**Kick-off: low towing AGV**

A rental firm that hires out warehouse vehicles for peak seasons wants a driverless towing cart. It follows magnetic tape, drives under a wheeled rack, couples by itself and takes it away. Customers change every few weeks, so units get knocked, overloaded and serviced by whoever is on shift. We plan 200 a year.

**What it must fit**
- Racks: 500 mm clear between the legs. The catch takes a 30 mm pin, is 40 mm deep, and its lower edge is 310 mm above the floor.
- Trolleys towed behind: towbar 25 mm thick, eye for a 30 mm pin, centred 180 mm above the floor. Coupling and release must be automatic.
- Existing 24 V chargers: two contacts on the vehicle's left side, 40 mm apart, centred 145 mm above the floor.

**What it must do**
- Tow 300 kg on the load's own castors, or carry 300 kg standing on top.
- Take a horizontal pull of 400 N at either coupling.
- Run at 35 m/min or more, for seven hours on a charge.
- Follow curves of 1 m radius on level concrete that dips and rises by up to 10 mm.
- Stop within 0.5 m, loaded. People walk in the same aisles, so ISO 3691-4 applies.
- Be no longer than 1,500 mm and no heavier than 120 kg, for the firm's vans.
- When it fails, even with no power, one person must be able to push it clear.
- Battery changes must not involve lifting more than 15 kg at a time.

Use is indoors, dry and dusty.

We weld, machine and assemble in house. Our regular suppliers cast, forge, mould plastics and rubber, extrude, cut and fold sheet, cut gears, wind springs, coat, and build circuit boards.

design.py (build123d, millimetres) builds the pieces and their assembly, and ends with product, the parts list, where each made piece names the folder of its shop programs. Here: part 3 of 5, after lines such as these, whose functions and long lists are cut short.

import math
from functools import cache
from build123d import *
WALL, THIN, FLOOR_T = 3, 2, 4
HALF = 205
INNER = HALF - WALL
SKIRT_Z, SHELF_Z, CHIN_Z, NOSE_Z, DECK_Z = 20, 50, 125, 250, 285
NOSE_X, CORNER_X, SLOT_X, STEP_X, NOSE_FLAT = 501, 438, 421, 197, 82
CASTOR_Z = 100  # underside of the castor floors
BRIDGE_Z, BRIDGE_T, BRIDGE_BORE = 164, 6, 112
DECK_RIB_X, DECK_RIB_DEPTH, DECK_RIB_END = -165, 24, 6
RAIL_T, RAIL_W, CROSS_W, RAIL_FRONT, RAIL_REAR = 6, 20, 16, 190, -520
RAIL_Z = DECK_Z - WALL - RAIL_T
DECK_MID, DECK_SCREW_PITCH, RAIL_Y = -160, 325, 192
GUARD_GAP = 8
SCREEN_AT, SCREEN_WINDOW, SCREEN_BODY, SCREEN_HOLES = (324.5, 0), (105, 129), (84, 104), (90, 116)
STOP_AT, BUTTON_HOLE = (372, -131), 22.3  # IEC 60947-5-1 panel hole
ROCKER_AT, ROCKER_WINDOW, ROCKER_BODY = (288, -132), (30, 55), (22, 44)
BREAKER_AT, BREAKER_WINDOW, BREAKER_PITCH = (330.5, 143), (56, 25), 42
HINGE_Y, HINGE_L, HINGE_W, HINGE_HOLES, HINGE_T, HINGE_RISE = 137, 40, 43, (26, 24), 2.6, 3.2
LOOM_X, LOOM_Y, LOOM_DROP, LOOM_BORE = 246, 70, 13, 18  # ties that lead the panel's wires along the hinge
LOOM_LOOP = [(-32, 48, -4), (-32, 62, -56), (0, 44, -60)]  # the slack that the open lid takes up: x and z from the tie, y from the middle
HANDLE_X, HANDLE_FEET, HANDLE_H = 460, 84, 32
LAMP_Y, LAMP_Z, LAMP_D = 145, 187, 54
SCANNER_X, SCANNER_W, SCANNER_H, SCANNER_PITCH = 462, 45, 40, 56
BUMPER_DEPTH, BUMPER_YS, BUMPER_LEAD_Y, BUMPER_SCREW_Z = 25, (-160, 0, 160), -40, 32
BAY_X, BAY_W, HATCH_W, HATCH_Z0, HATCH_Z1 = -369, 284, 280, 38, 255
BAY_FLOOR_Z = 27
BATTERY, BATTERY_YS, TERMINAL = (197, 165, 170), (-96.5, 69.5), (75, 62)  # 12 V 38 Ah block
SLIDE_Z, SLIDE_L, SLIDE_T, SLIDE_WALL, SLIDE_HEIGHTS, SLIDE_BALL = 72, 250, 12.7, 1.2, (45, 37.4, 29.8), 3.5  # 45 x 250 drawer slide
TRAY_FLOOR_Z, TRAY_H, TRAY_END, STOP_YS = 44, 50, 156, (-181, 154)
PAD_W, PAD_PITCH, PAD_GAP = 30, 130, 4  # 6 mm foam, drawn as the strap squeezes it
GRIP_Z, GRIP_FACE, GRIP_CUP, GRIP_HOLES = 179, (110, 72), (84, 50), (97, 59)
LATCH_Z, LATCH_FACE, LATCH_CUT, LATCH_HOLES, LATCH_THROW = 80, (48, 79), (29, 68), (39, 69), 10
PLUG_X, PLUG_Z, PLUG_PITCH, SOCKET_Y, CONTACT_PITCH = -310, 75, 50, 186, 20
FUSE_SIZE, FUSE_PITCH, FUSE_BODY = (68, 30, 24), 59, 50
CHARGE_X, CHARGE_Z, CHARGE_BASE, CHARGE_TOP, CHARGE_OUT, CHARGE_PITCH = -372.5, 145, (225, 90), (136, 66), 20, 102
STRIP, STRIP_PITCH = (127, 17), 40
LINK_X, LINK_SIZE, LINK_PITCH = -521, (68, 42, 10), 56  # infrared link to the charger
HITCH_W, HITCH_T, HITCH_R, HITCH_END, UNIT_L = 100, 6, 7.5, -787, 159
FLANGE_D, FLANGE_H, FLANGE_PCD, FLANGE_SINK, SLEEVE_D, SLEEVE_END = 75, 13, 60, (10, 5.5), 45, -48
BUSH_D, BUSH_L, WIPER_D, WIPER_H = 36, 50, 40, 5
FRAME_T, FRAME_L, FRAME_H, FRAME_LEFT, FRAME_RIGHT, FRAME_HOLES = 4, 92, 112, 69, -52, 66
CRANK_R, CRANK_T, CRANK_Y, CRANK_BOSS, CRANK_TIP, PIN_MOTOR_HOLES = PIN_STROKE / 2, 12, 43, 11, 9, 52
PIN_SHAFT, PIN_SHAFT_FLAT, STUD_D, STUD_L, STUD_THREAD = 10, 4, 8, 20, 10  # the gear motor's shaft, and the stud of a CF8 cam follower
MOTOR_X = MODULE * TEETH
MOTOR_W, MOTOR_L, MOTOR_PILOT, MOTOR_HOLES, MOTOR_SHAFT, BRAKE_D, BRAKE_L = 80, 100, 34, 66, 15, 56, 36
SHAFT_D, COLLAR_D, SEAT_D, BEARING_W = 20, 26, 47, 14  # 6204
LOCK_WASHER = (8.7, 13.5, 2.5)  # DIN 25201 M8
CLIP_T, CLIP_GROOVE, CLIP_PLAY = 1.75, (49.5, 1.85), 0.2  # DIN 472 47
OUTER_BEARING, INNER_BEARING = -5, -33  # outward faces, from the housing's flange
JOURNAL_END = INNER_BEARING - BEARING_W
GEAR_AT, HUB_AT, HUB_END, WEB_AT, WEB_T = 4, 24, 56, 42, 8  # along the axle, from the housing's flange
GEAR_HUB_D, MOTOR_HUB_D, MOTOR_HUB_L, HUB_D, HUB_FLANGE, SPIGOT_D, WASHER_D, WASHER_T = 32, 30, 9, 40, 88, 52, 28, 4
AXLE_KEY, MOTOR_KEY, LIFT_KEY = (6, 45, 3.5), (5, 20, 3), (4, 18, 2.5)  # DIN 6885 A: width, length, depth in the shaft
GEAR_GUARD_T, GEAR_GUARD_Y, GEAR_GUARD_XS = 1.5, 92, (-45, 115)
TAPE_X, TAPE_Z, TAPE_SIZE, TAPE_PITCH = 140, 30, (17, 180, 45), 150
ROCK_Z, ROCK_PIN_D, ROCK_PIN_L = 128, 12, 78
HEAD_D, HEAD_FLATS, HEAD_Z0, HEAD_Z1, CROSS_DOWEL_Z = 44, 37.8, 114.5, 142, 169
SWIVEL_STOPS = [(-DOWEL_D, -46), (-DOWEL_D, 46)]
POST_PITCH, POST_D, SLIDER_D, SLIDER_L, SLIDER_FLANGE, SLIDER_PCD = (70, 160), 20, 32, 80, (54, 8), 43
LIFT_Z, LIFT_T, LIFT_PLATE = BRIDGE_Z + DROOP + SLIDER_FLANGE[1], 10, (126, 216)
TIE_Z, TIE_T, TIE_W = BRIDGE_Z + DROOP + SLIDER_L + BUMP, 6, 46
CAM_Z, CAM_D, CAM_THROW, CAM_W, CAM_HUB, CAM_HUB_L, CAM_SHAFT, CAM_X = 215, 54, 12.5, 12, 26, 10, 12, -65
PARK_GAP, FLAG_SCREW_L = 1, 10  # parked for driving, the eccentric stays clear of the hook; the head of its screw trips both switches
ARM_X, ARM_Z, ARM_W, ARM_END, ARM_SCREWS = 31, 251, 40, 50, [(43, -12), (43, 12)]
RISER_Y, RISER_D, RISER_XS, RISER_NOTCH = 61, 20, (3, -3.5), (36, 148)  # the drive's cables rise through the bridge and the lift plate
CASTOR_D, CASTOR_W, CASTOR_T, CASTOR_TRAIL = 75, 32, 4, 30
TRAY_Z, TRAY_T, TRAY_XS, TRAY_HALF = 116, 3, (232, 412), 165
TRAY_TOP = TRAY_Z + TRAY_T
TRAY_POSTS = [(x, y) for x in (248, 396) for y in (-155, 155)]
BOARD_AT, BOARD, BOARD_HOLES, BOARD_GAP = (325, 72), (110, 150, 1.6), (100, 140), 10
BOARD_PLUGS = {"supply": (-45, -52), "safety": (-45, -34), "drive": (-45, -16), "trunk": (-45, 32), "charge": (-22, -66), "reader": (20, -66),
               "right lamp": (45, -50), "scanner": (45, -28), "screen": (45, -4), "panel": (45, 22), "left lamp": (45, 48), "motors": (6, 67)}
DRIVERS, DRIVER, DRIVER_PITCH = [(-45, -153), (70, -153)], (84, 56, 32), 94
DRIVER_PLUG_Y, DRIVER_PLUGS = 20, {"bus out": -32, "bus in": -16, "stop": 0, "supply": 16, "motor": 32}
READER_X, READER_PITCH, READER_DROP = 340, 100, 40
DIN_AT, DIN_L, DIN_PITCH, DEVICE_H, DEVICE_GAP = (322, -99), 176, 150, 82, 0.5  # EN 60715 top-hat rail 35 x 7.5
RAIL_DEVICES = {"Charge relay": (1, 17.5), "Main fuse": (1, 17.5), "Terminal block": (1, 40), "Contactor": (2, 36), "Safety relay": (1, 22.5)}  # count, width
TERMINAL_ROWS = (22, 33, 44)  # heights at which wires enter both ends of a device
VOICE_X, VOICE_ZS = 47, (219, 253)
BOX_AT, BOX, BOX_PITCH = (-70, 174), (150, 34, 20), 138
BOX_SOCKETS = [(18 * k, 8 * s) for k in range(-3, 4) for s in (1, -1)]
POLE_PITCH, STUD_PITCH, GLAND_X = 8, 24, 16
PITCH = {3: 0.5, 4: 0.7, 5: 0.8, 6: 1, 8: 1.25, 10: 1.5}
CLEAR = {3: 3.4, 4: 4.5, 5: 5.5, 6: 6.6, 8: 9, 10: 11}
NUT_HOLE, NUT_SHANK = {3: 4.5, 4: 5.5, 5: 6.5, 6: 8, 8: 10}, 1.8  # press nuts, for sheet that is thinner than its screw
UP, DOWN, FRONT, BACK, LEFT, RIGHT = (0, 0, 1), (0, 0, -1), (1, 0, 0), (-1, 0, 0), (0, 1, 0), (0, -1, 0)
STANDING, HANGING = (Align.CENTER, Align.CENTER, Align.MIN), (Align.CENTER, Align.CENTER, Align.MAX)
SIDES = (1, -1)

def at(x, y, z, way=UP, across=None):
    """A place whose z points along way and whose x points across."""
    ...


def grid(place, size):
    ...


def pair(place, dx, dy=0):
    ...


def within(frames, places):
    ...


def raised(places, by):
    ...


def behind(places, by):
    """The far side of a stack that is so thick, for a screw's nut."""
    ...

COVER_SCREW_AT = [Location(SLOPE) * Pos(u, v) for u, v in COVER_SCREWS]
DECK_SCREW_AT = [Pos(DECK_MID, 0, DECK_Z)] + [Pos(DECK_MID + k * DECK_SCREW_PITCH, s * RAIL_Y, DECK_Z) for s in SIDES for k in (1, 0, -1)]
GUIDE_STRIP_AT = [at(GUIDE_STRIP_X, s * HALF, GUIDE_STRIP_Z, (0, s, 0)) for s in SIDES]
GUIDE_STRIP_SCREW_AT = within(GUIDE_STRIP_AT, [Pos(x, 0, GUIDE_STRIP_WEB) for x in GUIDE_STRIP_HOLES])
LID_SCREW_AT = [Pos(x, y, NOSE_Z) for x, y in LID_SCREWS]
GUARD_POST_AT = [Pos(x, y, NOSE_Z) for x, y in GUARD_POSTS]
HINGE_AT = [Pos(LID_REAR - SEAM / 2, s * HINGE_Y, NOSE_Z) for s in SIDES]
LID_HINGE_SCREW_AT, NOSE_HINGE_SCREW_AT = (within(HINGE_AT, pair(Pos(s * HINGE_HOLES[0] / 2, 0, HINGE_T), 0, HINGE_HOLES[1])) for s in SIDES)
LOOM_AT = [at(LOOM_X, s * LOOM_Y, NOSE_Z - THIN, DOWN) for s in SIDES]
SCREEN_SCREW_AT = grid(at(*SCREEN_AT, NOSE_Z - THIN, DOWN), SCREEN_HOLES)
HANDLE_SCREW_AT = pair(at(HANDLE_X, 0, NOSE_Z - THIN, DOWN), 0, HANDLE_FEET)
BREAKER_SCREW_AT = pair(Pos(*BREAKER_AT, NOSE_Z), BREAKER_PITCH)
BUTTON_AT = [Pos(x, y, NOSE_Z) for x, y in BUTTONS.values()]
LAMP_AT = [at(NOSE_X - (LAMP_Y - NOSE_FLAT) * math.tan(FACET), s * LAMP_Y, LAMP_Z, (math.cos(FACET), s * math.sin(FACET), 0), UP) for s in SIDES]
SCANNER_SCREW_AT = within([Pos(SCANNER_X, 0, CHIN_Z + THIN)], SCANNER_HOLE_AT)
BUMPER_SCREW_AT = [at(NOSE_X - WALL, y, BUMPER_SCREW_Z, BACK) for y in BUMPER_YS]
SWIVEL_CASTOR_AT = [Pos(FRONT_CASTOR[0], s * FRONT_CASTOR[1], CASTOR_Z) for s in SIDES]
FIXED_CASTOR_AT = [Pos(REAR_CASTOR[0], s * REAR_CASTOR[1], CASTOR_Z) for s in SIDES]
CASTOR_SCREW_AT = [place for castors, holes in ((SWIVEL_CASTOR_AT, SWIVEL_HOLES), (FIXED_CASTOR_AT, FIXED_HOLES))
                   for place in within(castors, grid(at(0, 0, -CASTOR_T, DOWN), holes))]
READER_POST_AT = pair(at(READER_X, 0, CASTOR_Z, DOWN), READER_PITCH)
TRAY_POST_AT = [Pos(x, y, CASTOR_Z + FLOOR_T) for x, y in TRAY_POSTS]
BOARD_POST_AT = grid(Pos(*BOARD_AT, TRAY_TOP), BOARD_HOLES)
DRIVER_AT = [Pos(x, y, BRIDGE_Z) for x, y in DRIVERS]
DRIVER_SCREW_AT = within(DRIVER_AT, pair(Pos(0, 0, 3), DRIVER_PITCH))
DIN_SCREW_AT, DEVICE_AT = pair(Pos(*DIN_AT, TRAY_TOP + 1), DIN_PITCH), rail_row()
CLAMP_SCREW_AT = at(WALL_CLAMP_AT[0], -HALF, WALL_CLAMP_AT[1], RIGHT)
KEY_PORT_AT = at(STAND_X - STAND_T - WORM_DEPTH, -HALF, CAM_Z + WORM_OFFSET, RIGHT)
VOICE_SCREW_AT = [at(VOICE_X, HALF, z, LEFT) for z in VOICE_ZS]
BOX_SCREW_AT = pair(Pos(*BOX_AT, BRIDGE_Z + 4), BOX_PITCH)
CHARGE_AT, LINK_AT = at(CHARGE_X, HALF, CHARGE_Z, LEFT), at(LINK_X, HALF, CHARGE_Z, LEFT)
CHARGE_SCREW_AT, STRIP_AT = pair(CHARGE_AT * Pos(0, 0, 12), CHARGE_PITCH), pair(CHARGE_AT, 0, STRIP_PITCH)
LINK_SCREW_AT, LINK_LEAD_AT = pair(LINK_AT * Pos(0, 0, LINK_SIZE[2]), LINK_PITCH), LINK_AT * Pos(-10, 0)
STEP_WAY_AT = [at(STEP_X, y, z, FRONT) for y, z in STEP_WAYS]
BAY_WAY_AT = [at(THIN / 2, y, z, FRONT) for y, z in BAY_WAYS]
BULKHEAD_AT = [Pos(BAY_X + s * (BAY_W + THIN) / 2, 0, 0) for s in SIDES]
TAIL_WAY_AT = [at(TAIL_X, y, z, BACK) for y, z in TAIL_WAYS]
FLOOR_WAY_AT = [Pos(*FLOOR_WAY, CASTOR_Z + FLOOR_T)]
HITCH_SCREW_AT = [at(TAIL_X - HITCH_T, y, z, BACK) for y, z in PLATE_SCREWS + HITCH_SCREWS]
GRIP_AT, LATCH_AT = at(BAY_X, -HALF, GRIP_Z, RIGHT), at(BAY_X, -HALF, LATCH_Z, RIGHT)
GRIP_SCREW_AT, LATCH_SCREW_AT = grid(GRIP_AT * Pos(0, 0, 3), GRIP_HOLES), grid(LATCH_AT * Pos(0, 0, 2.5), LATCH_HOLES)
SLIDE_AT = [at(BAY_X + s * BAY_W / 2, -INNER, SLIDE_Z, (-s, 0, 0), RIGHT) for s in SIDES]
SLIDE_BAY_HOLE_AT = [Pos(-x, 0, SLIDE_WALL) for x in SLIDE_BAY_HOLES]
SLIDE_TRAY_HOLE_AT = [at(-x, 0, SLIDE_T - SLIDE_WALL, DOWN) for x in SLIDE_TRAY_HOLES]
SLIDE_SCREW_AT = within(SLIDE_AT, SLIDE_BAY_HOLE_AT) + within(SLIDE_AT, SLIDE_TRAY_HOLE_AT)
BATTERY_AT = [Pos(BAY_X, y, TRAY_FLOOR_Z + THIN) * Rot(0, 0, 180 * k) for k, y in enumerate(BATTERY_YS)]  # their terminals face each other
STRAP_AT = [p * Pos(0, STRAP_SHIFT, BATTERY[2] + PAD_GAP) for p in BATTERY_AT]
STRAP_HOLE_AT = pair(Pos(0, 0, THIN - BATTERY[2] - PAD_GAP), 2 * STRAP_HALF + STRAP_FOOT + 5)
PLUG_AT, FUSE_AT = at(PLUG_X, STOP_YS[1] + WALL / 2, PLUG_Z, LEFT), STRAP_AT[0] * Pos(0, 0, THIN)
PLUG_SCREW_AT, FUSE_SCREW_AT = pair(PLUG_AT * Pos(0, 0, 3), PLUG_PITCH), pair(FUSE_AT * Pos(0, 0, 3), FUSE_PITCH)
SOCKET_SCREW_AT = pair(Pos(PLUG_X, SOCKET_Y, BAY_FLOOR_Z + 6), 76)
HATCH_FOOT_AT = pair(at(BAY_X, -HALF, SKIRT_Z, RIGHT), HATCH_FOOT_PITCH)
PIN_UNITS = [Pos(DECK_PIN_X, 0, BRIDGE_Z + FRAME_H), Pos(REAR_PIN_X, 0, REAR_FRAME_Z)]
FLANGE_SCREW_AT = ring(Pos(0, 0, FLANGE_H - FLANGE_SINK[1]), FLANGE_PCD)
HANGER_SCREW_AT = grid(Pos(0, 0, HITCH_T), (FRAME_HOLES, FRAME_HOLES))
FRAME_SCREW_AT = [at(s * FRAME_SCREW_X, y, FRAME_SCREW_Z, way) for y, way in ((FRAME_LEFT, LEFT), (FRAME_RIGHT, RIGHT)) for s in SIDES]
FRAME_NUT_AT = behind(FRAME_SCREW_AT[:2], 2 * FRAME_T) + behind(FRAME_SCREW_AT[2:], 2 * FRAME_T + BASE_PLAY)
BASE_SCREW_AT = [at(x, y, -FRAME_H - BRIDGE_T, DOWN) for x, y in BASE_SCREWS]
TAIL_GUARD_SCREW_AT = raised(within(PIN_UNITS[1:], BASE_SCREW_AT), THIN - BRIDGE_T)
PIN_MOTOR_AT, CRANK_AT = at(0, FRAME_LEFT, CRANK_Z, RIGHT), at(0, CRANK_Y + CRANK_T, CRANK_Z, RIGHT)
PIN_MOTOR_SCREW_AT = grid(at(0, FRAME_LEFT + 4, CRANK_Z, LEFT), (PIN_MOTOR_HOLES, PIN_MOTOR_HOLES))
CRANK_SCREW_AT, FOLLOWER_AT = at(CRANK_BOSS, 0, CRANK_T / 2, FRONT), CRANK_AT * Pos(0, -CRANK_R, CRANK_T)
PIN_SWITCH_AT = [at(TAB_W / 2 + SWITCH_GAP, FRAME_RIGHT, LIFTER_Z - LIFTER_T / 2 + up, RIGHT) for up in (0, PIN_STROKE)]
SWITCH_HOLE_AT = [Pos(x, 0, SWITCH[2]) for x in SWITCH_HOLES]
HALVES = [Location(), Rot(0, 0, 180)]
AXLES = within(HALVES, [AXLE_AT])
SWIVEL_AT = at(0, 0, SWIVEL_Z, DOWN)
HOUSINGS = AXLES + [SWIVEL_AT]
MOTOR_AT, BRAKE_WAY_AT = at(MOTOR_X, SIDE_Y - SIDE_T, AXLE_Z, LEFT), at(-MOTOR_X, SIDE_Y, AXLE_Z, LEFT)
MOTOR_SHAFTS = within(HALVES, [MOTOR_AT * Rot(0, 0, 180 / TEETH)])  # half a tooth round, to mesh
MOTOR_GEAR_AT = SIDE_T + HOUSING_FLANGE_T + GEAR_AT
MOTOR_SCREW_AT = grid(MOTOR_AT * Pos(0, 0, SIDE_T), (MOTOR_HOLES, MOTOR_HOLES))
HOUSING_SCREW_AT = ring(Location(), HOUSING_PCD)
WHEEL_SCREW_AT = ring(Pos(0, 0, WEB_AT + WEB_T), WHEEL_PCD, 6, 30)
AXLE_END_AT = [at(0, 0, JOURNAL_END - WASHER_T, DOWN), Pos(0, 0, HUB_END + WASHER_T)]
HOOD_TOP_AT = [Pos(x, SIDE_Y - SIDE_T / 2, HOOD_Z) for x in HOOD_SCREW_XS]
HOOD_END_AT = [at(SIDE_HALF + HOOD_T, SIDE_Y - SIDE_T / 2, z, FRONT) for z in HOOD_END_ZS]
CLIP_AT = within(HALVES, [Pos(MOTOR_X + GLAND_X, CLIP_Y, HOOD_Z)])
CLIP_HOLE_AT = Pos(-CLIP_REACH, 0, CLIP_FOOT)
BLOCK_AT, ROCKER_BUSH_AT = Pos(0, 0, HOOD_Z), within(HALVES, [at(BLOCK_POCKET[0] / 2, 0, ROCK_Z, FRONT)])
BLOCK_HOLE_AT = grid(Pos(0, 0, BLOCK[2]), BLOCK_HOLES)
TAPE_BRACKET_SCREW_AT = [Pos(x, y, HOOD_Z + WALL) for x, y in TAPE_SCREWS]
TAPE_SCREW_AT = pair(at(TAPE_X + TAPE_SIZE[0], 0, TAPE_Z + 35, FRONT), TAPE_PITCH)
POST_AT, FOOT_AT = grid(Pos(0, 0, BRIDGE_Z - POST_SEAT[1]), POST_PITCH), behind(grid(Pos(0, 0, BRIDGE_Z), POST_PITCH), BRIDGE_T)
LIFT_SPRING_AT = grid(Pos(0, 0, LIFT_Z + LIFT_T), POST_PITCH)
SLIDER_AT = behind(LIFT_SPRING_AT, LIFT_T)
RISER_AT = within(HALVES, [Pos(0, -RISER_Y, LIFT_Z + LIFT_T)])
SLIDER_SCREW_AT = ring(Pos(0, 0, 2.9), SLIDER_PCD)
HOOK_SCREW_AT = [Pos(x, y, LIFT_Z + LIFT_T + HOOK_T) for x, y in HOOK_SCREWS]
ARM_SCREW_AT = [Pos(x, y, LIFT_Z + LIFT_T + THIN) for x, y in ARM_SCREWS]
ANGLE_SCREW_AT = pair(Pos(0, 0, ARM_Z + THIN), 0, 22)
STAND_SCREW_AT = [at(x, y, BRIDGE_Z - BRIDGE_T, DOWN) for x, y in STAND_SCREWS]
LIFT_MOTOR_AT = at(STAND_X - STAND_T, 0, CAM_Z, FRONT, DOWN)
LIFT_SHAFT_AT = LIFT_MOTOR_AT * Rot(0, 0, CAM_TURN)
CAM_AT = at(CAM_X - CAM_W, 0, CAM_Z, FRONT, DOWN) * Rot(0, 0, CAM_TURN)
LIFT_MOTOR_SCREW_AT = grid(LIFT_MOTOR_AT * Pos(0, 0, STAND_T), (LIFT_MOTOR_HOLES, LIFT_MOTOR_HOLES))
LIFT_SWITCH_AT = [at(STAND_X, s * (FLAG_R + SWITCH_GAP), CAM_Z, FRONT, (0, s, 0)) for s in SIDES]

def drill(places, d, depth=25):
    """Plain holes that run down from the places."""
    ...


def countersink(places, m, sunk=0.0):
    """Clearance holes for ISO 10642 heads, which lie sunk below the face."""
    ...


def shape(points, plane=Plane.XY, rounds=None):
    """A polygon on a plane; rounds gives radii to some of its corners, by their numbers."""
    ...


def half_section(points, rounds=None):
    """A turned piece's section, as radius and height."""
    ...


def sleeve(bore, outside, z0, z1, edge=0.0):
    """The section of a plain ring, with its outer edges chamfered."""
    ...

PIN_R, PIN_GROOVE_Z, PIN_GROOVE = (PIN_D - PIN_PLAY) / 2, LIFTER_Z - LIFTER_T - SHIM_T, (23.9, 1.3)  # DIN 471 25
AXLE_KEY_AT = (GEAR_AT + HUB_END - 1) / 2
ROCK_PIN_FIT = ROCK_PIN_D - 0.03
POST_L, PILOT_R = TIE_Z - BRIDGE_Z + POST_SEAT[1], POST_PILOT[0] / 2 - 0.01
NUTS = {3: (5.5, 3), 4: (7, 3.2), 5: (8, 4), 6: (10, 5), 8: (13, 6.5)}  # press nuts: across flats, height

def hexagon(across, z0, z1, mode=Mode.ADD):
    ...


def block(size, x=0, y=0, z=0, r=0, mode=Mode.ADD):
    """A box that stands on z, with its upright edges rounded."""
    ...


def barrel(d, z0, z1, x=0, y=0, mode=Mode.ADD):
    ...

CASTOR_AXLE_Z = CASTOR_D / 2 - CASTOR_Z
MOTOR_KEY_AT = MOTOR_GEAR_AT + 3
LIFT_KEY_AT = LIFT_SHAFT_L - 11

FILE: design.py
BUMPER_H, BUMPER_RAIL_T = SHELF_Z - SKIRT_Z, 8


def make_bumper_rail():
    with BuildPart() as rail:
        block((BUMPER_RAIL_T, 2 * HALF - 8, BUMPER_H - 8), NOSE_X + BUMPER_RAIL_T / 2, 0, SKIRT_Z + 4)
        drill(BUMPER_SCREW_AT, 5)
    return rail.part


def make_bumper():
    def profile(y, less):
        tip, low, high = NOSE_X + BUMPER_DEPTH - less, SKIRT_Z + less, SHELF_Z - less
        return shape([(NOSE_X, low), (tip, low), (tip, high), (NOSE_X, high)], Plane.XZ.offset(-y), {1: 13 - less, 2: 13 - less})
    with BuildPart() as bumper:
        extrude(profile(0, 1), HALF - 1, both=True)
        for s in SIDES:  # end caps
            extrude(profile(s * HALF, 0), 18, dir=(0, -s, 0))
        block((BUMPER_RAIL_T, 2 * HALF - 8, BUMPER_H - 8), NOSE_X + BUMPER_RAIL_T / 2, 0, SKIRT_Z + 4, mode=Mode.SUBTRACT)
        with Locations(at(NOSE_X + 15, 0, SKIRT_Z + BUMPER_H / 2, LEFT)):  # switching chamber
            Cylinder(6, 2 * HALF - 36, mode=Mode.SUBTRACT)
    return bumper.part


# Panel devices: z = 0 is the face that they seat on
def blades(z, count=2):
    """A row of 4.8 x 0.8 tab terminals."""
    for k in range(count):
        block((0.8, 4.8, 7), (k - (count - 1) / 2) * POLE_PITCH, 0, z)


@cache
def make_lamp():
    with BuildPart() as lamp:
        r = LAMP_D / 2
        revolve(half_section([(0, -22), (11, -22), (11, 0), (r, 0), (r, 4), (r - 5, 7), (r - 11, 7.5), (r - 12, 6.5), (r - 16, 6.5), (r - 17, 8), (0, 8.5)],
                             {4: 2}))
    return lamp.part


@cache
def make_button_body():
    with BuildPart() as body:
        revolve(half_section([(0, -32), (9, -32), (9, -24), (11, -24), (11, 0), (14.5, 0), (14.5, 9), (13.5, 10.5), (11.5, 10.5), (11.5, 3), (0, 3)]))
        blades(-38)
    return body.part


@cache
def make_button_cap():
    with BuildPart() as cap:
        revolve(sleeve(0, 22.8, 3, 10.5, 0.6))
    return cap.part


def make_stop_body():
    with BuildPart() as body:
        revolve(half_section([(0, -44), (10, -44), (10, -24), (11, -24), (11, 0), (14.5, 0), (14.5, 6), (0, 6)]))
    return body.part


def make_stop_head():
    with BuildPart() as head:
        revolve(half_section([(0, 6), (15, 6), (16, 18), (20, 20), (20, 26), (14, 28), (0, 28.5)], {4: 2}))
    return head.part


def make_screen():
    with BuildPart() as screen:
        block((102, 128, 6), r=3)
        block((*SCREEN_BODY, 32), z=-32, r=1)
        block((62, 98, 1), z=5.2, mode=Mode.SUBTRACT)
        drill(grid(at(0, 0, 0, DOWN), SCREEN_HOLES), 3, 5)
    return screen.part


def make_screen_glass():
    with BuildPart() as glass:
        block((62, 98, 0.5), z=5.2)
    return glass.part


def make_rocker_switch():
    with BuildPart() as switch:
        block((28, 52, 3), r=1)
        block((*ROCKER_BODY, 24), z=-24)
        blades(-30, 3)
        for s in SIDES:  # sprung barbs
            y = s * ROCKER_BODY[1] / 2
            extrude(shape([(y, -THIN), (y + s * 0.6, -THIN), (y, -10)], Plane.YZ), 6, both=True)
            block((14, 2, 14), 0, y - s * 2.2, -14, mode=Mode.SUBTRACT)
    return switch.part


def make_rocker_key():
    with BuildPart() as key:
        extrude(shape([(-9, 3), (9, 3), (9, 4), (0, 4.5), (-9, 7)], Plane.YZ), 5, both=True)
    return key.part


def make_breaker():
    with BuildPart() as breaker:
        block((52, 19, 34), z=-THIN - 34)
        for s in SIDES:  # terminal studs
            barrel(5, -41, -THIN, s * STUD_PITCH / 2)
        block((30, 14, 6), z=-THIN)
        block((14, 12, 4), 5, 0, 0, mode=Mode.SUBTRACT)
        drill(pair(Pos(0, 0, -THIN), BREAKER_PITCH), 3, 8)
    return breaker.part


def make_breaker_toggle():
    with BuildPart() as toggle:
        extrude(shape([(-2, 0), (12, 0), (12, 4), (15, 10), (10, 11), (-2, 4)], Plane.XZ), 6, both=True)
    return toggle.part


def hinge_leaf(side, knuckles):
    block((HINGE_W / 2 - 3.2, HINGE_L, HINGE_T), side * (HINGE_W / 4 + 1.6), r=1)
    for y in knuckles:
        block((4, 7.8, HINGE_T), side * 2, y)
        with Locations(at(0, y, HINGE_RISE, LEFT)):
            Cylinder(3, 7.8)
    countersink(pair(Pos(side * HINGE_HOLES[0] / 2, 0, HINGE_T), 0, HINGE_HOLES[1]), 4)


@cache
def make_hinge_fixed_leaf():
    with BuildPart() as leaf:
        hinge_leaf(-1, (-16, 0, 16))
        with Locations(at(0, 0, HINGE_RISE, LEFT)):
            Cylinder(1.5, HINGE_L)
    return leaf.part


@cache
def make_hinge_lid_leaf():
    with BuildPart() as leaf:
        hinge_leaf(1, (-8, 8))
        drill([at(0, HINGE_L / 2, HINGE_RISE, LEFT)], 3.1, HINGE_L)
    return leaf.part


def make_handle():
    foot = HANDLE_FEET / 2
    side = [(foot + 8, 0), (foot + 8, 8), (foot - 16, HANDLE_H)]
    under = [(foot - 19, HANDLE_H - 6), (foot - 6, 10), (foot - 6, 0)]
    outline = side + [(-y, z) for y, z in side[::-1]] + [(-y, z) for y, z in under[::-1]] + under
    with BuildPart() as handle:
        extrude(shape(outline, Plane.YZ, {1: 4, 2: 8, 3: 8, 4: 4, 7: 4, 8: 5, 9: 5, 10: 4}), 7, both=True)
        drill(pair(at(0, 0, 0, DOWN), 0, HANDLE_FEET), 4, 7.5)
    return handle.part


# Drawer fittings and supply. A slide's back lies on z = 0 and its front end on x = 0; it opens toward +x
SLIDE_STOP_X = -113  # a lug meets the stop here after half the travel


def slide_rail(height, web, lip, lip_w, x0, x1):
    """A channel whose edges turn in."""
    h, wall = height / 2, math.copysign(SLIDE_WALL, lip - web)
    side = [(h, web), (h, lip), (h - lip_w, lip), (h - lip_w, lip - wall), (h - SLIDE_WALL, lip - wall), (h - SLIDE_WALL, web + wall)]
    extrude(shape(side + [(-y, z) for y, z in side[::-1]], Plane.YZ.offset(x0)), x1 - x0, dir=FRONT)


def ball_rows(k, x, length, d, mode):
    with Locations(*pair(at(x, 0, 7.6, FRONT), (SLIDE_HEIGHTS[k] + SLIDE_HEIGHTS[k + 1]) / 2 - SLIDE_WALL)):
        Cylinder(d / 2, length, mode=mode)


def make_slide_outer():
    with BuildPart() as rail:
        slide_rail(SLIDE_HEIGHTS[0], 0, SLIDE_T - 1.8, 2.7, -SLIDE_L, 0)
        ball_rows(0, -SLIDE_L / 2, SLIDE_L, SLIDE_BALL + 0.1, Mode.SUBTRACT)
        block((3, 15, SLIDE_T - 3), 1.5 - SLIDE_L)  # the buffer at the back
        block((4, 4, 3.2), SLIDE_STOP_X + 2, 10)
        drill(SLIDE_BAY_HOLE_AT, CLEAR[4])
    return rail.part


def make_slide_middle():
    with BuildPart() as rail:
        slide_rail(SLIDE_HEIGHTS[1], 3.4, SLIDE_T - 1.4, 2.7, 3 - SLIDE_L, -1)
        for k, x in enumerate((-0.74, -0.26)):
            ball_rows(k, x * SLIDE_L, 0.44 * SLIDE_L, SLIDE_BALL, Mode.ADD)
        block((SLIDE_WALL, 15, 9), 3 + SLIDE_WALL / 2 - SLIDE_L, z=3.4)  # the inner rail's buffer
        block((4, 4, 2.5), SLIDE_STOP_X - SLIDE_L / 2 - 2, 10, 1.4)
        drill(raised(SLIDE_BAY_HOLE_AT, 4), 10)
    return rail.part


def make_slide_catch():
    """The sprung stop for the inner rail, which a finger pushes aside to take the drawer out."""
    with BuildPart() as catch:
        block((14, 4, 3), SLIDE_STOP_X + 7, 8, 3.4 + SLIDE_WALL)
    return catch.part


def make_slide_inner():
    with BuildPart() as rail:
        slide_rail(SLIDE_HEIGHTS[2], SLIDE_T, 5.2, 1.8, 3 + SLIDE_WALL - SLIDE_L, 0)
        block((4, 4, 6.5), SLIDE_STOP_X - SLIDE_L / 2 - 2, 8, 5.5)
        ball_rows(1, -SLIDE_L / 2, SLIDE_L, SLIDE_BALL + 0.1, Mode.SUBTRACT)
        drill(SLIDE_TRAY_HOLE_AT, CLEAR[4])
    return rail.part


def make_grip():
    with BuildPart() as grip:
        block((*GRIP_FACE, 3), r=4)
        block((*GRIP_CUP, 12), z=-12, r=3)
        block((GRIP_CUP[0] - 3, GRIP_CUP[1] - 3, 14), z=-10.5, r=2, mode=Mode.SUBTRACT)
        countersink(grid(Pos(0, 0, 3), GRIP_HOLES), 4)
    return grip.part


def make_grip_bail():
    with BuildPart() as bail:
        block((GRIP_CUP[0] - 10, GRIP_CUP[1] - 10, 7), z=-6, r=6)
        block((GRIP_CUP[0] - 24, GRIP_CUP[1], 7), 0, 12, -6, 3, Mode.SUBTRACT)
        with Locations(at(0, 15, -2.5, FRONT)):
            Cylinder(2, GRIP_CUP[0] - 3)
    return bail.part


def make_latch():
    with BuildPart() as latch:
        block((*LATCH_FACE, 2.5), r=2)
        block((28, 49, 14), 0, -9, -14)
        block((22, 28, 12), 0, -2, -9.5, mode=Mode.SUBTRACT)  # thumb well
        block((14.2, 40, 5.2), 0, -26, -9.5, mode=Mode.SUBTRACT)
        countersink(grid(Pos(0, 0, 2.5), LATCH_HOLES), 3)
    return latch.part


def make_latch_bolt():
    with BuildPart() as bolt:
        block((14, 45, 5), 0, -28.5, -9.4)
        block((20, 18, 11), 0, -7, -9.4, 1)
    return bolt.part


@cache
def make_battery():
    with BuildPart() as battery:
        block(BATTERY, r=4)
        chamfer(battery.edges().group_by(Axis.Z)[0], 1.5)
        for s in SIDES:
            barrel(16, BATTERY[2], BATTERY[2] + 10, s * TERMINAL[0], TERMINAL[1])
    return battery.part


@cache
def make_battery_pad():
    with BuildPart() as pad:
        block((PAD_W, PAD_W, PAD_GAP), z=-PAD_GAP)
    return pad.part


def make_battery_fuse():
    with BuildPart() as holder:
        block((*FUSE_SIZE[:2], 3), r=2)
        block((FUSE_BODY, *FUSE_SIZE[1:]), r=3)
        drill(pair(Pos(0, 0, 3), FUSE_PITCH), CLEAR[3])
    return holder.part


def make_drawer_plug():
    """The battery's side has the shrouded contacts."""
    with BuildPart() as plug:
        block((60, 30, 3), r=2)
        block((40, 30, 17.5), r=2)
        drill(pair(Pos(0, 0, 17.5), CONTACT_PITCH), 6.1, 14)
        drill(pair(Pos(0, 0, 3), PLUG_PITCH), CLEAR[3])
    return plug.part


def make_drawer_socket():
    with BuildPart() as socket:
        block((90, 24, 6), r=3)
        block((56, 24, PLUG_Z - BAY_FLOOR_Z + 15), r=2)
        with Locations(*pair(at(0, -12, PLUG_Z - BAY_FLOOR_Z, RIGHT), CONTACT_PITCH)):
            Cylinder(3, 12, align=STANDING)
        drill(pair(Pos(0, 0, 6), 76), CLEAR[4])
    return socket.part


def make_charging_plate():
    with BuildPart() as plate:
        block((*CHARGE_BASE, 5))
        with BuildSketch(Plane.XY.offset(5)):
            Rectangle(*CHARGE_BASE)
        with BuildSketch(Plane.XY.offset(CHARGE_OUT - 1)):
            Rectangle(*CHARGE_TOP)
        loft()
        for y in (-6, 6):  # creepage grooves
            block((CHARGE_BASE[0], 4, 10), 0, y, 12, mode=Mode.SUBTRACT)
        for s in SIDES:
            block((*STRIP, 5), 0, s * STRIP_PITCH / 2, CHARGE_OUT - 4, 2, Mode.SUBTRACT)
            barrel(14, -8, 0, 0, s * STRIP_PITCH / 2)
        drill(pair(Pos(0, 0, CHARGE_OUT), 0, STRIP_PITCH), 6, 30)
        drill(pair(Pos(0, 0, CHARGE_OUT), CHARGE_PITCH), 10, CHARGE_OUT - 12)
        drill(pair(Pos(0, 0, CHARGE_OUT), CHARGE_PITCH), CLEAR[5])
    return plate.part


@cache
def make_contact_strip():
    with BuildPart() as strip:
        block((*STRIP, 4), z=CHARGE_OUT - 4, r=2)
        barrel(6, -20, CHARGE_OUT - 4)
        hexagon(10, -13, -8)
        for x in (-CHARGE_PITCH / 2, 0, CHARGE_PITCH / 2):  # the sunk heads of its three screws
            barrel(10, CHARGE_OUT - 1.5, CHARGE_OUT, x, mode=Mode.SUBTRACT)
            barrel(8.5, CHARGE_OUT - 1.5, CHARGE_OUT - 0.3, x)
            for slot in ((5, 1, 1), (1, 5, 1)):
                block(slot, x, 0, CHARGE_OUT - 1.3, mode=Mode.SUBTRACT)
    return strip.part


DIN_HAT = [(13.5, 0), (13.5, 6.5), (17.5, 6.5), (17.5, 7.5), (12.5, 7.5), (12.5, 1)]


def make_din_rail():
    with BuildPart() as rail:
        extrude(shape(DIN_HAT + [(-y, z) for y, z in DIN_HAT[::-1]], Plane.YZ), DIN_L / 2, both=True)
        drill(pair(Pos(0, 0, 1), DIN_PITCH), CLEAR[4])
    return rail.part


def make_rail_device(name):
    """Its foot has two sprung hooks for the rail."""
    side = [(16, 7.5), (16, 20), (17.5, 20), (17.5, 6.5), (16.9, 6.5), (17.9, 3), (19, 3), (19, 20), (20.5, 20), (20.5, 3), (DEVICE_H / 2, 3),
            (DEVICE_H / 2, 52), (22, 52), (22, 66)]
    with BuildPart() as device:
        extrude(shape(side + [(-y, z) for y, z in side[::-1]], Plane.YZ), RAIL_DEVICES[name][1] / 2, both=True)
        poles = int(RAIL_DEVICES[name][1] // 8.5)
        drill([Pos(8.5 * (k - (poles - 1) / 2), 32 * s, 52) for k in range(poles) for s in SIDES], 5.5, 5)  # terminal screws
    return device.part

@cache
def make_driver():
    with BuildPart() as driver:
        block((DRIVER_PITCH + 10, DRIVER[1], 3), r=2)
        block(DRIVER, r=2)
        block((DRIVER[0], 16, 8), 0, DRIVER_PLUG_Y, DRIVER[2] - 8, mode=Mode.SUBTRACT)
        for x in DRIVER_PLUGS.values():  # keyed plugs
            block((13, 11, 8), x, DRIVER_PLUG_Y, DRIVER[2] - 8, 1)
        for k in range(4):  # cooling ribs
            block((DRIVER[0] - 10, 4, 5), 0, 5 - 9 * k, DRIVER[2] - 5, mode=Mode.SUBTRACT)
        drill(pair(Pos(0, 0, 3), DRIVER_PITCH), CLEAR[4])
    return driver.part


def make_junction_box():
    with BuildPart() as box:
        block((*BOX[:2], 4), r=3)
        block((BOX[0] - 24, BOX[1], BOX[2] - 3), r=2)
        for x, y in BOX_SOCKETS:
            barrel(10, 0, BOX[2], x, y)
        drill(pair(Pos(0, 0, 4), BOX_PITCH), CLEAR[4])
    return box.part


def make_voice_module():
    with BuildPart() as module:
        block((64, 60, 26), r=4)
        revolve(half_section([(0, 21), (8, 21), (24, 26), (0, 26)]), mode=Mode.SUBTRACT)
        drill(pair(at(0, 0, 0, DOWN), 0, VOICE_ZS[1] - VOICE_ZS[0]), 3, 8)
    return module.part


# The place of every copy
HERE = [Location()]
PLACES = {
    "Left wall": HERE,
    "Right wall": HERE,
    "Nose front": HERE,
    "Nose top": HERE,
    "Hinge strip": HERE,
    "Lid ledge": HERE,
    "Nose floor": HERE,
    "Shelf": HERE,
    "Front floor": HERE,
    "Step wall": HERE,
    "Bridge": HERE,
    "Bay floor": HERE,
    "Rear floor": HERE,
    "Tail wall": HERE,
    "Tail doubler": HERE,
    "Tail ledge": HERE,
    "Bulkhead": BULKHEAD_AT,
    "Side rail": [Pos(0, s * RAIL_Y, RAIL_Z) for s in SIDES],
    "Cross rail": [Pos(x, 0, RAIL_Z) for x in (RAIL_FRONT - CROSS_W / 2, DECK_MID, BAY_X - BAY_W / 2 + CROSS_W / 2)],
    "Deck rib": [Pos(DECK_RIB_X, 0, RAIL_Z)],
    "Lintel": HERE,
    "Key tube": behind([KEY_PORT_AT], WALL),
    "Deck": HERE,
    "Tail cover": HERE,
    "Lid": HERE,
    "Panel guard": HERE,
    "Hatch": HERE,
    "Hatch foot": HATCH_FOOT_AT,
    "Battery tray": HERE,
    "Hitch bracket": HERE,
    "Hitch plate": HERE,
    "Tail guard": HERE,
    "Battery stop": [Pos(BAY_X, y, TRAY_FLOOR_Z + THIN) for y in STOP_YS],
    "Battery strap": STRAP_AT,
    "Slide outer": SLIDE_AT,
    "Slide middle": SLIDE_AT,
    "Slide catch": SLIDE_AT,
    "Slide inner": SLIDE_AT,
    "Slide screw": SLIDE_SCREW_AT,
    "Slide nut": behind(SLIDE_SCREW_AT, SLIDE_WALL + THIN),
    "Guide strip": GUIDE_STRIP_AT,
    "Guide strip screw": GUIDE_STRIP_SCREW_AT,
    "Deck screw": DECK_SCREW_AT,
    "Cover screw": COVER_SCREW_AT,
    "Lid screw": LID_SCREW_AT,
    "Pin frame": PIN_UNITS,
    "Pin base": PIN_UNITS,
    "Pin guide": PIN_UNITS[:1],
    "Rear pin guide": PIN_UNITS[1:],
    "Tow pin": PIN_UNITS[:1],
    "Rear tow pin": PIN_UNITS[1:],
    "Pin lifter": PIN_UNITS,
    "Spring rod": raised(PIN_UNITS, FRAME_T - FRAME_H),
    "Pin spring": raised(PIN_UNITS, FRAME_T - FRAME_H),
    "Crank": within(PIN_UNITS, [CRANK_AT]),
    "Pin bush": raised(PIN_UNITS, FLANGE_H - WIPER_H - BUSH_L),
    "Pin wiper": raised(PIN_UNITS, FLANGE_H - WIPER_H),
    "Pin shim": raised(PIN_UNITS, PIN_GROOVE_Z),
    "Pin circlip": raised(PIN_UNITS, PIN_GROOVE_Z - 1.2),
    "Pin motor": within(PIN_UNITS, [PIN_MOTOR_AT]),
    "Pin motor shaft": within(PIN_UNITS, [PIN_MOTOR_AT]),
    "Follower stud": within(PIN_UNITS, [FOLLOWER_AT]),
    "Follower roller": within(PIN_UNITS, [FOLLOWER_AT]),
    "Follower nut": within(PIN_UNITS, behind([FOLLOWER_AT], CRANK_T)),
    "Crank screw": within(PIN_UNITS, [CRANK_AT * at(PIN_SHAFT_FLAT + 6, 0, CRANK_T / 2, FRONT)]),
    "Flange screw": within(PIN_UNITS, FLANGE_SCREW_AT),
    "Flange nut": within(PIN_UNITS, behind(FLANGE_SCREW_AT, FLANGE_H - FLANGE_SINK[1] + FRAME_T)),
    "Frame screw": within(PIN_UNITS, FRAME_SCREW_AT),
    "Frame shim": within(PIN_UNITS, behind(FRAME_SCREW_AT[2:], FRAME_T)),
    "Frame nut": within(PIN_UNITS, FRAME_NUT_AT),
    "Pin motor screw": within(PIN_UNITS, PIN_MOTOR_SCREW_AT),
    "Rod screw": within(PIN_UNITS, [at(0, 0, -FRAME_H, DOWN)]),
    "Pin switch": within(PIN_UNITS, PIN_SWITCH_AT),
    "Pin switch screw": within(within(PIN_UNITS, PIN_SWITCH_AT), SWITCH_HOLE_AT),
    "Base screw": within(PIN_UNITS[:1], BASE_SCREW_AT),
    "Base nut": within(PIN_UNITS, behind(BASE_SCREW_AT, BRIDGE_T + FRAME_T)),
    "Tail guard screw": TAIL_GUARD_SCREW_AT,
    "Hanger screw": within(PIN_UNITS[1:], HANGER_SCREW_AT),
    "Hanger nut": within(PIN_UNITS[1:], behind(HANGER_SCREW_AT, HITCH_T + FRAME_T)),
    "Hitch washer": HITCH_SCREW_AT,
    "Hitch screw": raised(HITCH_SCREW_AT, 1.6),
    "Side plate": HALVES,
    "Hood": HERE,
    "Gear guard": HALVES,
    "Cable fence": HALVES,
    "Bearing housing": HOUSINGS,
    "Bearing spacer": raised(HOUSINGS, INNER_BEARING),
    "Bearing inner": within(HOUSINGS, [Pos(0, 0, z - BEARING_W) for z in (INNER_BEARING, OUTER_BEARING)]),
    "Bearing outer": within(HOUSINGS, [Pos(0, 0, z - BEARING_W) for z in (INNER_BEARING, OUTER_BEARING)]),
    "Housing circlip": raised(HOUSINGS, OUTER_BEARING + CLIP_PLAY),
    "Housing screw": within(HOUSINGS, HOUSING_SCREW_AT),
    "End washer": raised(HOUSINGS, JOURNAL_END - WASHER_T) + raised(AXLES, HUB_END),
    "Lock washer": within(AXLES, AXLE_END_AT) + [SWIVEL_AT * AXLE_END_AT[0]],
    "Axle screw": within(AXLES, raised(AXLE_END_AT, LOCK_WASHER[2])),
    "Axle": AXLES,
    "Axle gear": raised(AXLES, GEAR_AT),
    "Motor gear": raised(MOTOR_SHAFTS, MOTOR_GEAR_AT),
    "Wheel hub": AXLES,
    "Wheel rim": AXLES,
    "Tread": AXLES,
    "Wheel screw": within(AXLES, WHEEL_SCREW_AT),
    "Axle key": raised(AXLES, AXLE_KEY_AT),
    "Drive motor": within(HALVES, [MOTOR_AT]),
    "Drive shaft": MOTOR_SHAFTS,
    "Motor key": raised(MOTOR_SHAFTS, MOTOR_KEY_AT),
    "Gear screw": within(MOTOR_SHAFTS, [at(MOTOR_SHAFT / 2 - MOTOR_KEY[2] + MOTOR_KEY[0] + 5, 0, MOTOR_GEAR_AT - MOTOR_HUB_L / 2, FRONT)]),
    "Motor screw": within(HALVES, MOTOR_SCREW_AT),
    "Hood screw": within(HALVES, HOOD_TOP_AT[:1] + HOOD_END_AT),
    "Guard screw": within(HALVES, raised(HOOD_TOP_AT[1:], 2 * GEAR_GUARD_T)),
    "Cable clip": CLIP_AT,
    "Clip screw": within(CLIP_AT, [CLIP_HOLE_AT]),
    "Tape bracket": HERE,
    "Tape bracket screw": TAPE_BRACKET_SCREW_AT,
    "Tape sensor": HERE,
    "Tape screw": TAPE_SCREW_AT,
    "Tape nut": behind(TAPE_SCREW_AT, TAPE_SIZE[0] + WALL),
    "Rocker block": [BLOCK_AT],
    "Rocker bush": ROCKER_BUSH_AT,
    "Block screw": within([BLOCK_AT], BLOCK_HOLE_AT),
    "Rocker pin": [at(0, 0, ROCK_Z, FRONT)],
    "Rocker screw": [at(0, 0, ROCK_Z - ROCK_PIN_FIT / 2 - 6, DOWN)],
    "Swivel post": HERE,
    "Cross dowel": [at(-9, 0, CROSS_DOWEL_Z, FRONT)],
    "Stop dowel": [at(x, y, LIFT_Z + LIFT_T, DOWN) for x, y in SWIVEL_STOPS],
    "Magnet bolt": raised([SWIVEL_AT * AXLE_END_AT[0]], LOCK_WASHER[2]),
    "Angle sensor": [Pos(0, 0, ARM_Z)],
    "Angle screw": ANGLE_SCREW_AT,
    "Sensor arm": HERE,
    "Arm screw": ARM_SCREW_AT,
    "Lift plate": HERE,
    "Riser grommet": RISER_AT,
    "Ball bush": SLIDER_AT,
    "Bush screw": within(SLIDER_AT, SLIDER_SCREW_AT),
    "Guide post": POST_AT,
    "Tie plate": pair(Pos(0, 0, TIE_Z), 0, POST_PITCH[1]),
    "Foot washer": FOOT_AT,
    "Foot screw": raised(FOOT_AT, 1.6),
    "Post screw": raised(POST_AT, POST_L + TIE_T),
    "Lift spring": LIFT_SPRING_AT,
    "Lift hook": HERE,
    "Hook screw": HOOK_SCREW_AT,
    "Eccentric": [CAM_AT],
    "Motor stand": HERE,
    "Stand screw": STAND_SCREW_AT,
    "Lift motor": [LIFT_MOTOR_AT],
    "Lift shaft": [LIFT_SHAFT_AT],
    "Lift key": raised([LIFT_SHAFT_AT], LIFT_KEY_AT),
    "Eccentric screw": [CAM_AT * at(0, CAM_SHAFT / 2 + FLAG_SCREW_L, -CAM_HUB_L / 2, LEFT)],
    "Lift motor screw": LIFT_MOTOR_SCREW_AT,
    "Lift switch": LIFT_SWITCH_AT,
    "Lift switch screw": within(LIFT_SWITCH_AT, SWITCH_HOLE_AT),
    "Castor plate": SWIVEL_CASTOR_AT,
    "Castor fork": SWIVEL_CASTOR_AT,
    "Front wheel": within(SWIVEL_CASTOR_AT, [at(CASTOR_TRAIL, 0, CASTOR_AXLE_Z, LEFT)]),
    "Castor bracket": FIXED_CASTOR_AT,
    "Rear wheel": within(FIXED_CASTOR_AT, [at(0, 0, CASTOR_AXLE_Z, LEFT)]),
    "Castor screw": CASTOR_SCREW_AT,
    "Castor nut": behind(CASTOR_SCREW_AT, CASTOR_T + FLOOR_T),
    "Bumper rail": HERE,
    "Bumper": HERE,
    "Bumper screw": BUMPER_SCREW_AT,
    "Scanner": [Pos(SCANNER_X, 0, CHIN_Z)],
    "Scanner window": [Pos(SCANNER_X, 0, CHIN_Z)],
    "Scanner screw": SCANNER_SCREW_AT,
    "Lamp": LAMP_AT,
    "Panel nut": raised(LAMP_AT, -WALL - 5) + raised(BUTTON_AT + [Pos(*STOP_AT, NOSE_Z)], -THIN - 5),
    "Button": BUTTON_AT,
    "Yellow cap": [BUTTON_AT[0]],
    "White cap": [BUTTON_AT[1]],
    "Green cap": [BUTTON_AT[2]],
    "Red cap": [BUTTON_AT[3]],
    "Stop button": [Pos(*STOP_AT, NOSE_Z)],
    "Stop head": [Pos(*STOP_AT, NOSE_Z)],
    "Screen": [Pos(*SCREEN_AT, NOSE_Z)],
    "Screen glass": [Pos(*SCREEN_AT, NOSE_Z)],
    "Screen screw": SCREEN_SCREW_AT,
    "Rocker switch": [Pos(*ROCKER_AT, NOSE_Z)],
    "Rocker key": [Pos(*ROCKER_AT, NOSE_Z)],
    "Breaker": [Pos(*BREAKER_AT, NOSE_Z)],
    "Breaker toggle": [Pos(*BREAKER_AT, NOSE_Z)],
    "Breaker screw": BREAKER_SCREW_AT,
    "Hinge leaf": HINGE_AT,
    "Lid leaf": HINGE_AT,
    "Hinge screw": NOSE_HINGE_SCREW_AT + LID_HINGE_SCREW_AT,
    "Hinge nut": behind(NOSE_HINGE_SCREW_AT, HINGE_T + THIN),
    "Lid nut": behind(LID_HINGE_SCREW_AT, HINGE_T + THIN) + behind(GUARD_POST_AT, THIN),
    "Loom tie": LOOM_AT,
    "Handle": [Pos(HANDLE_X, 0, NOSE_Z)],
    "Handle screw": HANDLE_SCREW_AT,
    "Guard standoff": GUARD_POST_AT,
    "Panel screw": raised(GUARD_POST_AT, GUARD_GAP + THIN),
    "Electrical plate": HERE,
    "Plate standoff": TRAY_POST_AT,
    "Plate screw": [Pos(x, y, TRAY_TOP) for x, y in TRAY_POSTS],
    "Board standoff": BOARD_POST_AT,
    "Board nut": behind(BOARD_POST_AT, TRAY_T),
    "Control board": [Pos(*BOARD_AT, TRAY_TOP + BOARD_GAP)],
    "Board screw": raised(BOARD_POST_AT, BOARD_GAP + BOARD[2]),
    "Driver": DRIVER_AT,
    "Driver screw": DRIVER_SCREW_AT,
    "Reader standoff": READER_POST_AT,
    "Reader": [at(READER_X, 0, CASTOR_Z - READER_DROP, DOWN)],
    "Reader screw": raised(READER_POST_AT, READER_DROP + 24),
    "DIN rail": [Pos(*DIN_AT, TRAY_TOP)],
    "Rail screw": DIN_SCREW_AT,
    "Rail nut": behind(DIN_SCREW_AT, TRAY_T + 1),
    **{name: [place for copy, place in DEVICE_AT.items() if copy.startswith(name)] for name in RAIL_DEVICES},
    "Wall clamp": behind([CLAMP_SCREW_AT], WALL),
    "Clamp screw": [CLAMP_SCREW_AT],
    "Junction box": [Pos(*BOX_AT, BRIDGE_Z)],
    "Box screw": BOX_SCREW_AT,
    "Voice module": [at(VOICE_X, INNER, sum(VOICE_ZS) / 2, RIGHT)],
    "Voice screw": VOICE_SCREW_AT,
    "Charging plate": [CHARGE_AT],
    "Contact strip": STRIP_AT,
    "Charger screw": CHARGE_SCREW_AT,
    "Charger nut": behind(CHARGE_SCREW_AT, 12 + WALL),
    "Charge link": [LINK_AT],
    "Link screw": LINK_SCREW_AT,
    "Link nut": behind(LINK_SCREW_AT, LINK_SIZE[2] + WALL),
    "Battery": BATTERY_AT,
    "Battery pad": within(STRAP_AT, pair(Location(), PAD_PITCH)),
    "Strap screw": within(STRAP_AT, STRAP_HOLE_AT),
    "Strap nut": within(STRAP_AT, behind(STRAP_HOLE_AT, 2 * THIN)),
    "Bay nut": behind(SOCKET_SCREW_AT, 6 + WALL),
    "Battery fuse": [FUSE_AT],
    "Fuse screw": FUSE_SCREW_AT,
    "Fuse nut": behind(FUSE_SCREW_AT, 3 + THIN),
    "Drawer plug": [PLUG_AT],
    "Plug screw": PLUG_SCREW_AT,
    "Drawer socket": [Pos(PLUG_X, SOCKET_Y, BAY_FLOOR_Z)],
    "Socket screw": SOCKET_SCREW_AT,
    "Grip": [GRIP_AT],
    "Grip bail": [GRIP_AT],
    "Grip screw": GRIP_SCREW_AT,
    "Grip nut": behind(GRIP_SCREW_AT, 3 + WALL),
    "Latch": [LATCH_AT],
    "Latch bolt": [LATCH_AT],
    "Latch screw": LATCH_SCREW_AT,
    "Step grommet": STEP_WAY_AT,
    "Bay grommet": within(BULKHEAD_AT, BAY_WAY_AT),
    "Floor grommet": FLOOR_WAY_AT,
    "Tail grommet": TAIL_WAY_AT,
}


def placed(piece, name):
    return [place * piece for place in PLACES[name]]


def every(*names):
    return [f"{name}-{k + 1}" for name in names for k in range(len(PLACES[name]))]


def share(k, of, *names):
    """The copies that belong to unit k, where so many units share them evenly."""
    return [copy for name in names for i, copy in enumerate(every(name)) if i * of // len(PLACES[name]) == k]


def xyz(vector):
    return [round(v, 3) for v in vector]


def spot(place):
    return xyz(place.position)


def axis(place):
    return xyz(place.z_axis.direction)


def made(folder, material, finish, **more):
    return {"folder": folder, "material": material, "finish": finish, **more}


def bought(what, material, finish, grams, **more):
    return {"bought": what, "material": material, "finish": finish, "grams": grams, **more}


def thread(d, place, depth, male=False):
    return {"male": male, "d": d, "pitch": PITCH.get(d, 1.5), "from": spot(place), "to": spot(place * Pos(0, 0, -depth))}


def press_nut(m, grams):
    return bought(f"hexagon press nut M{m}, knurled shank {NUT_HOLE[m]}", "steel", ZINC, grams,
                  threads=[thread(m, Pos(0, 0, NUTS[m][1]), NUTS[m][1] + NUT_SHANK)])


def standoff_threads(m, length, stud):
    return [thread(m, Location(), stud, True), thread(m, Pos(0, 0, length), min(length - 2, 12))]


STEEL, C45, FREE_CUTTING, SPRING, SHAFT_STEEL = "mild steel S235", "steel C45", "free-cutting steel 11SMnPb30", "spring steel", "hardened shaft steel"
ALUMINIUM, SHEET_ALUMINIUM, ACETAL, URETHANE = "aluminium 6061-T6", "aluminium 5052-H32", "acetal (POM)", "TPU"
WHITE, BLACK, ZINC, BLACKENED = "#eeedea paint", "black paint", "zinc steel", "blackened steel"
DRIVE_MOTOR = "brushless gear motor 24 V 100 W 3000 rpm, 80 frame, gearbox 30:1, 7.6 N m, Hall sensors, spring-applied brake"
PIN_MOTOR = "gear motor 24 V 20 W, 62 mm gearbox, 15 rpm, 5 N m, 8 N m peak"
LIFT_MOTOR = "worm gear motor 24 V 35 W, self-locking, 10 rpm, 15 N m, 5 mm hexagon socket in the worm"
FOLLOWER = "needle cam follower CF8, 19 x 11, stud 8 x 20"
PROXIMITY = "inductive proximity switch 24 V, flat, 26 x 12 x 8, range 4 mm"
SWIVEL_CASTOR = "swivel castor 100 high, polyurethane wheel 75 x 32, holes 80 x 60, 200 kg"
FIXED_CASTOR = "fixed castor 100 high, polyurethane wheel 75 x 32, holes 72 x 46, 200 kg"
BUMPER = "safety edge 30 x 25 x 410 on its rail, normally closed"
SCANNER = "infrared obstacle scanner 24 V 3 W, three zones to 3 m, outputs on while clear"
BUTTON = "flush push button 22 mm, momentary, 24 V 3 A"
STOP_BUTTON = "low mushroom emergency stop switch, 40 head, M22, latching, 2 NC, 3 A"
SCREEN = "touchscreen 4.3 inch, 24 V 4 W, RS-485"
ROCKER = "lit snap-in rocker switch 24 V 10 A"
BREAKER = "hydraulic-magnetic circuit breaker switch, one pole, 25 A DC"
HINGE = "stainless torque hinge 40 x 43, 1.2 N m, for M4"
CHARGER = "charging plate 225 x 90, two copper strips, 35 A"
GRIP = "recessed folding handle 110 x 72"
LATCH = "sprung flush slide latch 48 x 79"
SLIDE = "ball-bearing drawer slide 45 x 250, full extension, end stops and release lever, 45 kg a pair"


POWER_LEAD, DRIVER_LEAD, THIN_LEAD = 4.3, 3.7, 2  # FLRY 6, 4 and 1 mm2
OUTER, INWARD = -1, 1  # the ends of a rail device
# Each motor cable winds three quarters of a turn round the rocker block, on the hood and inside the fences, like a clock spring: x, y and radius of each bend.
COIL = [(MOTOR_X + GLAND_X, 79, 79), (-70, 79, 70), (-70, -RISER_Y, 48)]


def lead(d, colour, *corners):
    """A cable along straight runs with round bends. A fourth number is a bend's own radius; a name is the body on which the corners after it ride."""
    body, bends = "frame", []
    for corner in corners:
        if isinstance(corner, str):
            body = corner
        else:
            bends.append((body, Vector(corner[:3]), corner[3] if len(corner) > 3 else 3.4 * d))
    ways = [(b[1] - a[1]).normalized() for a, b in zip(bends, bends[1:])]
    through = [(*bends[0][:2], ways[0])]
    for (body, p, radius), a, b in zip(bends[1:], ways, ways[1:]):
        back = max(radius * math.tan(math.radians(a.get_angle(b)) / 2), 2)
        through += [(body, p - a * back, a), (body, p + b * back, b)]
    through.append((*bends[-1][:2], ways[-1]))
    return {"d": d, "finish": f"{colour} rubber", "through": [[body, xyz(p), xyz(way)] for body, p, way in through]}


def to_board(plug, level=165, dx=0, dy=0):
    x, y = (a + b + c for a, b, c in zip(BOARD_AT, BOARD_PLUGS[plug], (dx, dy)))
    return [(x, y, level), (x, y, TRAY_TOP + BOARD_GAP + BOARD[2] + 3)]


def to_driver(k, plug, level, dx=0):
    x, y = DRIVERS[k][0] + DRIVER_PLUGS[plug] + dx, DRIVERS[k][1] + DRIVER_PLUG_Y
    return [(x, y, level), (x, y, BRIDGE_Z + DRIVER[2])]


def to_rail(copy, end, dx, row, out=16, level=None):
    """Into one end of a rail device, from so far out, and to there from a level."""
    x, y, z = DEVICE_AT[copy].position + (dx, end * DEVICE_H / 2, TERMINAL_ROWS[row])
    return [(x, y + end * out, height) for height in (level, z) if height] + [(x, y, z)]


def to_box(k, level, dx=0):
    x, y = (a + b for a, b in zip(BOX_AT, BOX_SOCKETS[k]))
    return [(x + dx, y, level), (x + dx, y, BRIDGE_Z + BOX[2])]


def seat(k, count, r):
    """A place in a round bundle."""
    return r * 1j ** (4 * k / count)


def lane(way, place, *xs):
    """A straight run along x, at its place in a bundle."""
    return [(x, way[0] + place.real, way[1] + place.imag) for x in xs]


def jumper(d, colour, a, b):
    return lead(d, colour, *to_rail(*a)[::-1], *to_rail(*b))


def lid_lead(d, colour, device, depth, side, place, *onward):
    """From a panel device through the tie on that side of the lid, then in a slack loop under the hinge."""
    x, z, low = LOOM_X + place.real, NOSE_Z - THIN - LOOM_DROP + place.imag, min(NOSE_Z - depth - 4 * d, 200) + place.imag / 2
    loop = [(x + dx, side * (y + place.real + place.imag), z + dz) for dx, y, dz in LOOM_LOOP]
    return lead(d, colour, "lid", (*device, NOSE_Z - depth), (*device, low), (x + 20, side * (LOOM_Y + 52), low), (x, side * (LOOM_Y + 26), z),
                (x, side * (LOOM_Y - 16), z), "frame", *loop, (x + 4, side * 22, z - 42), *onward)
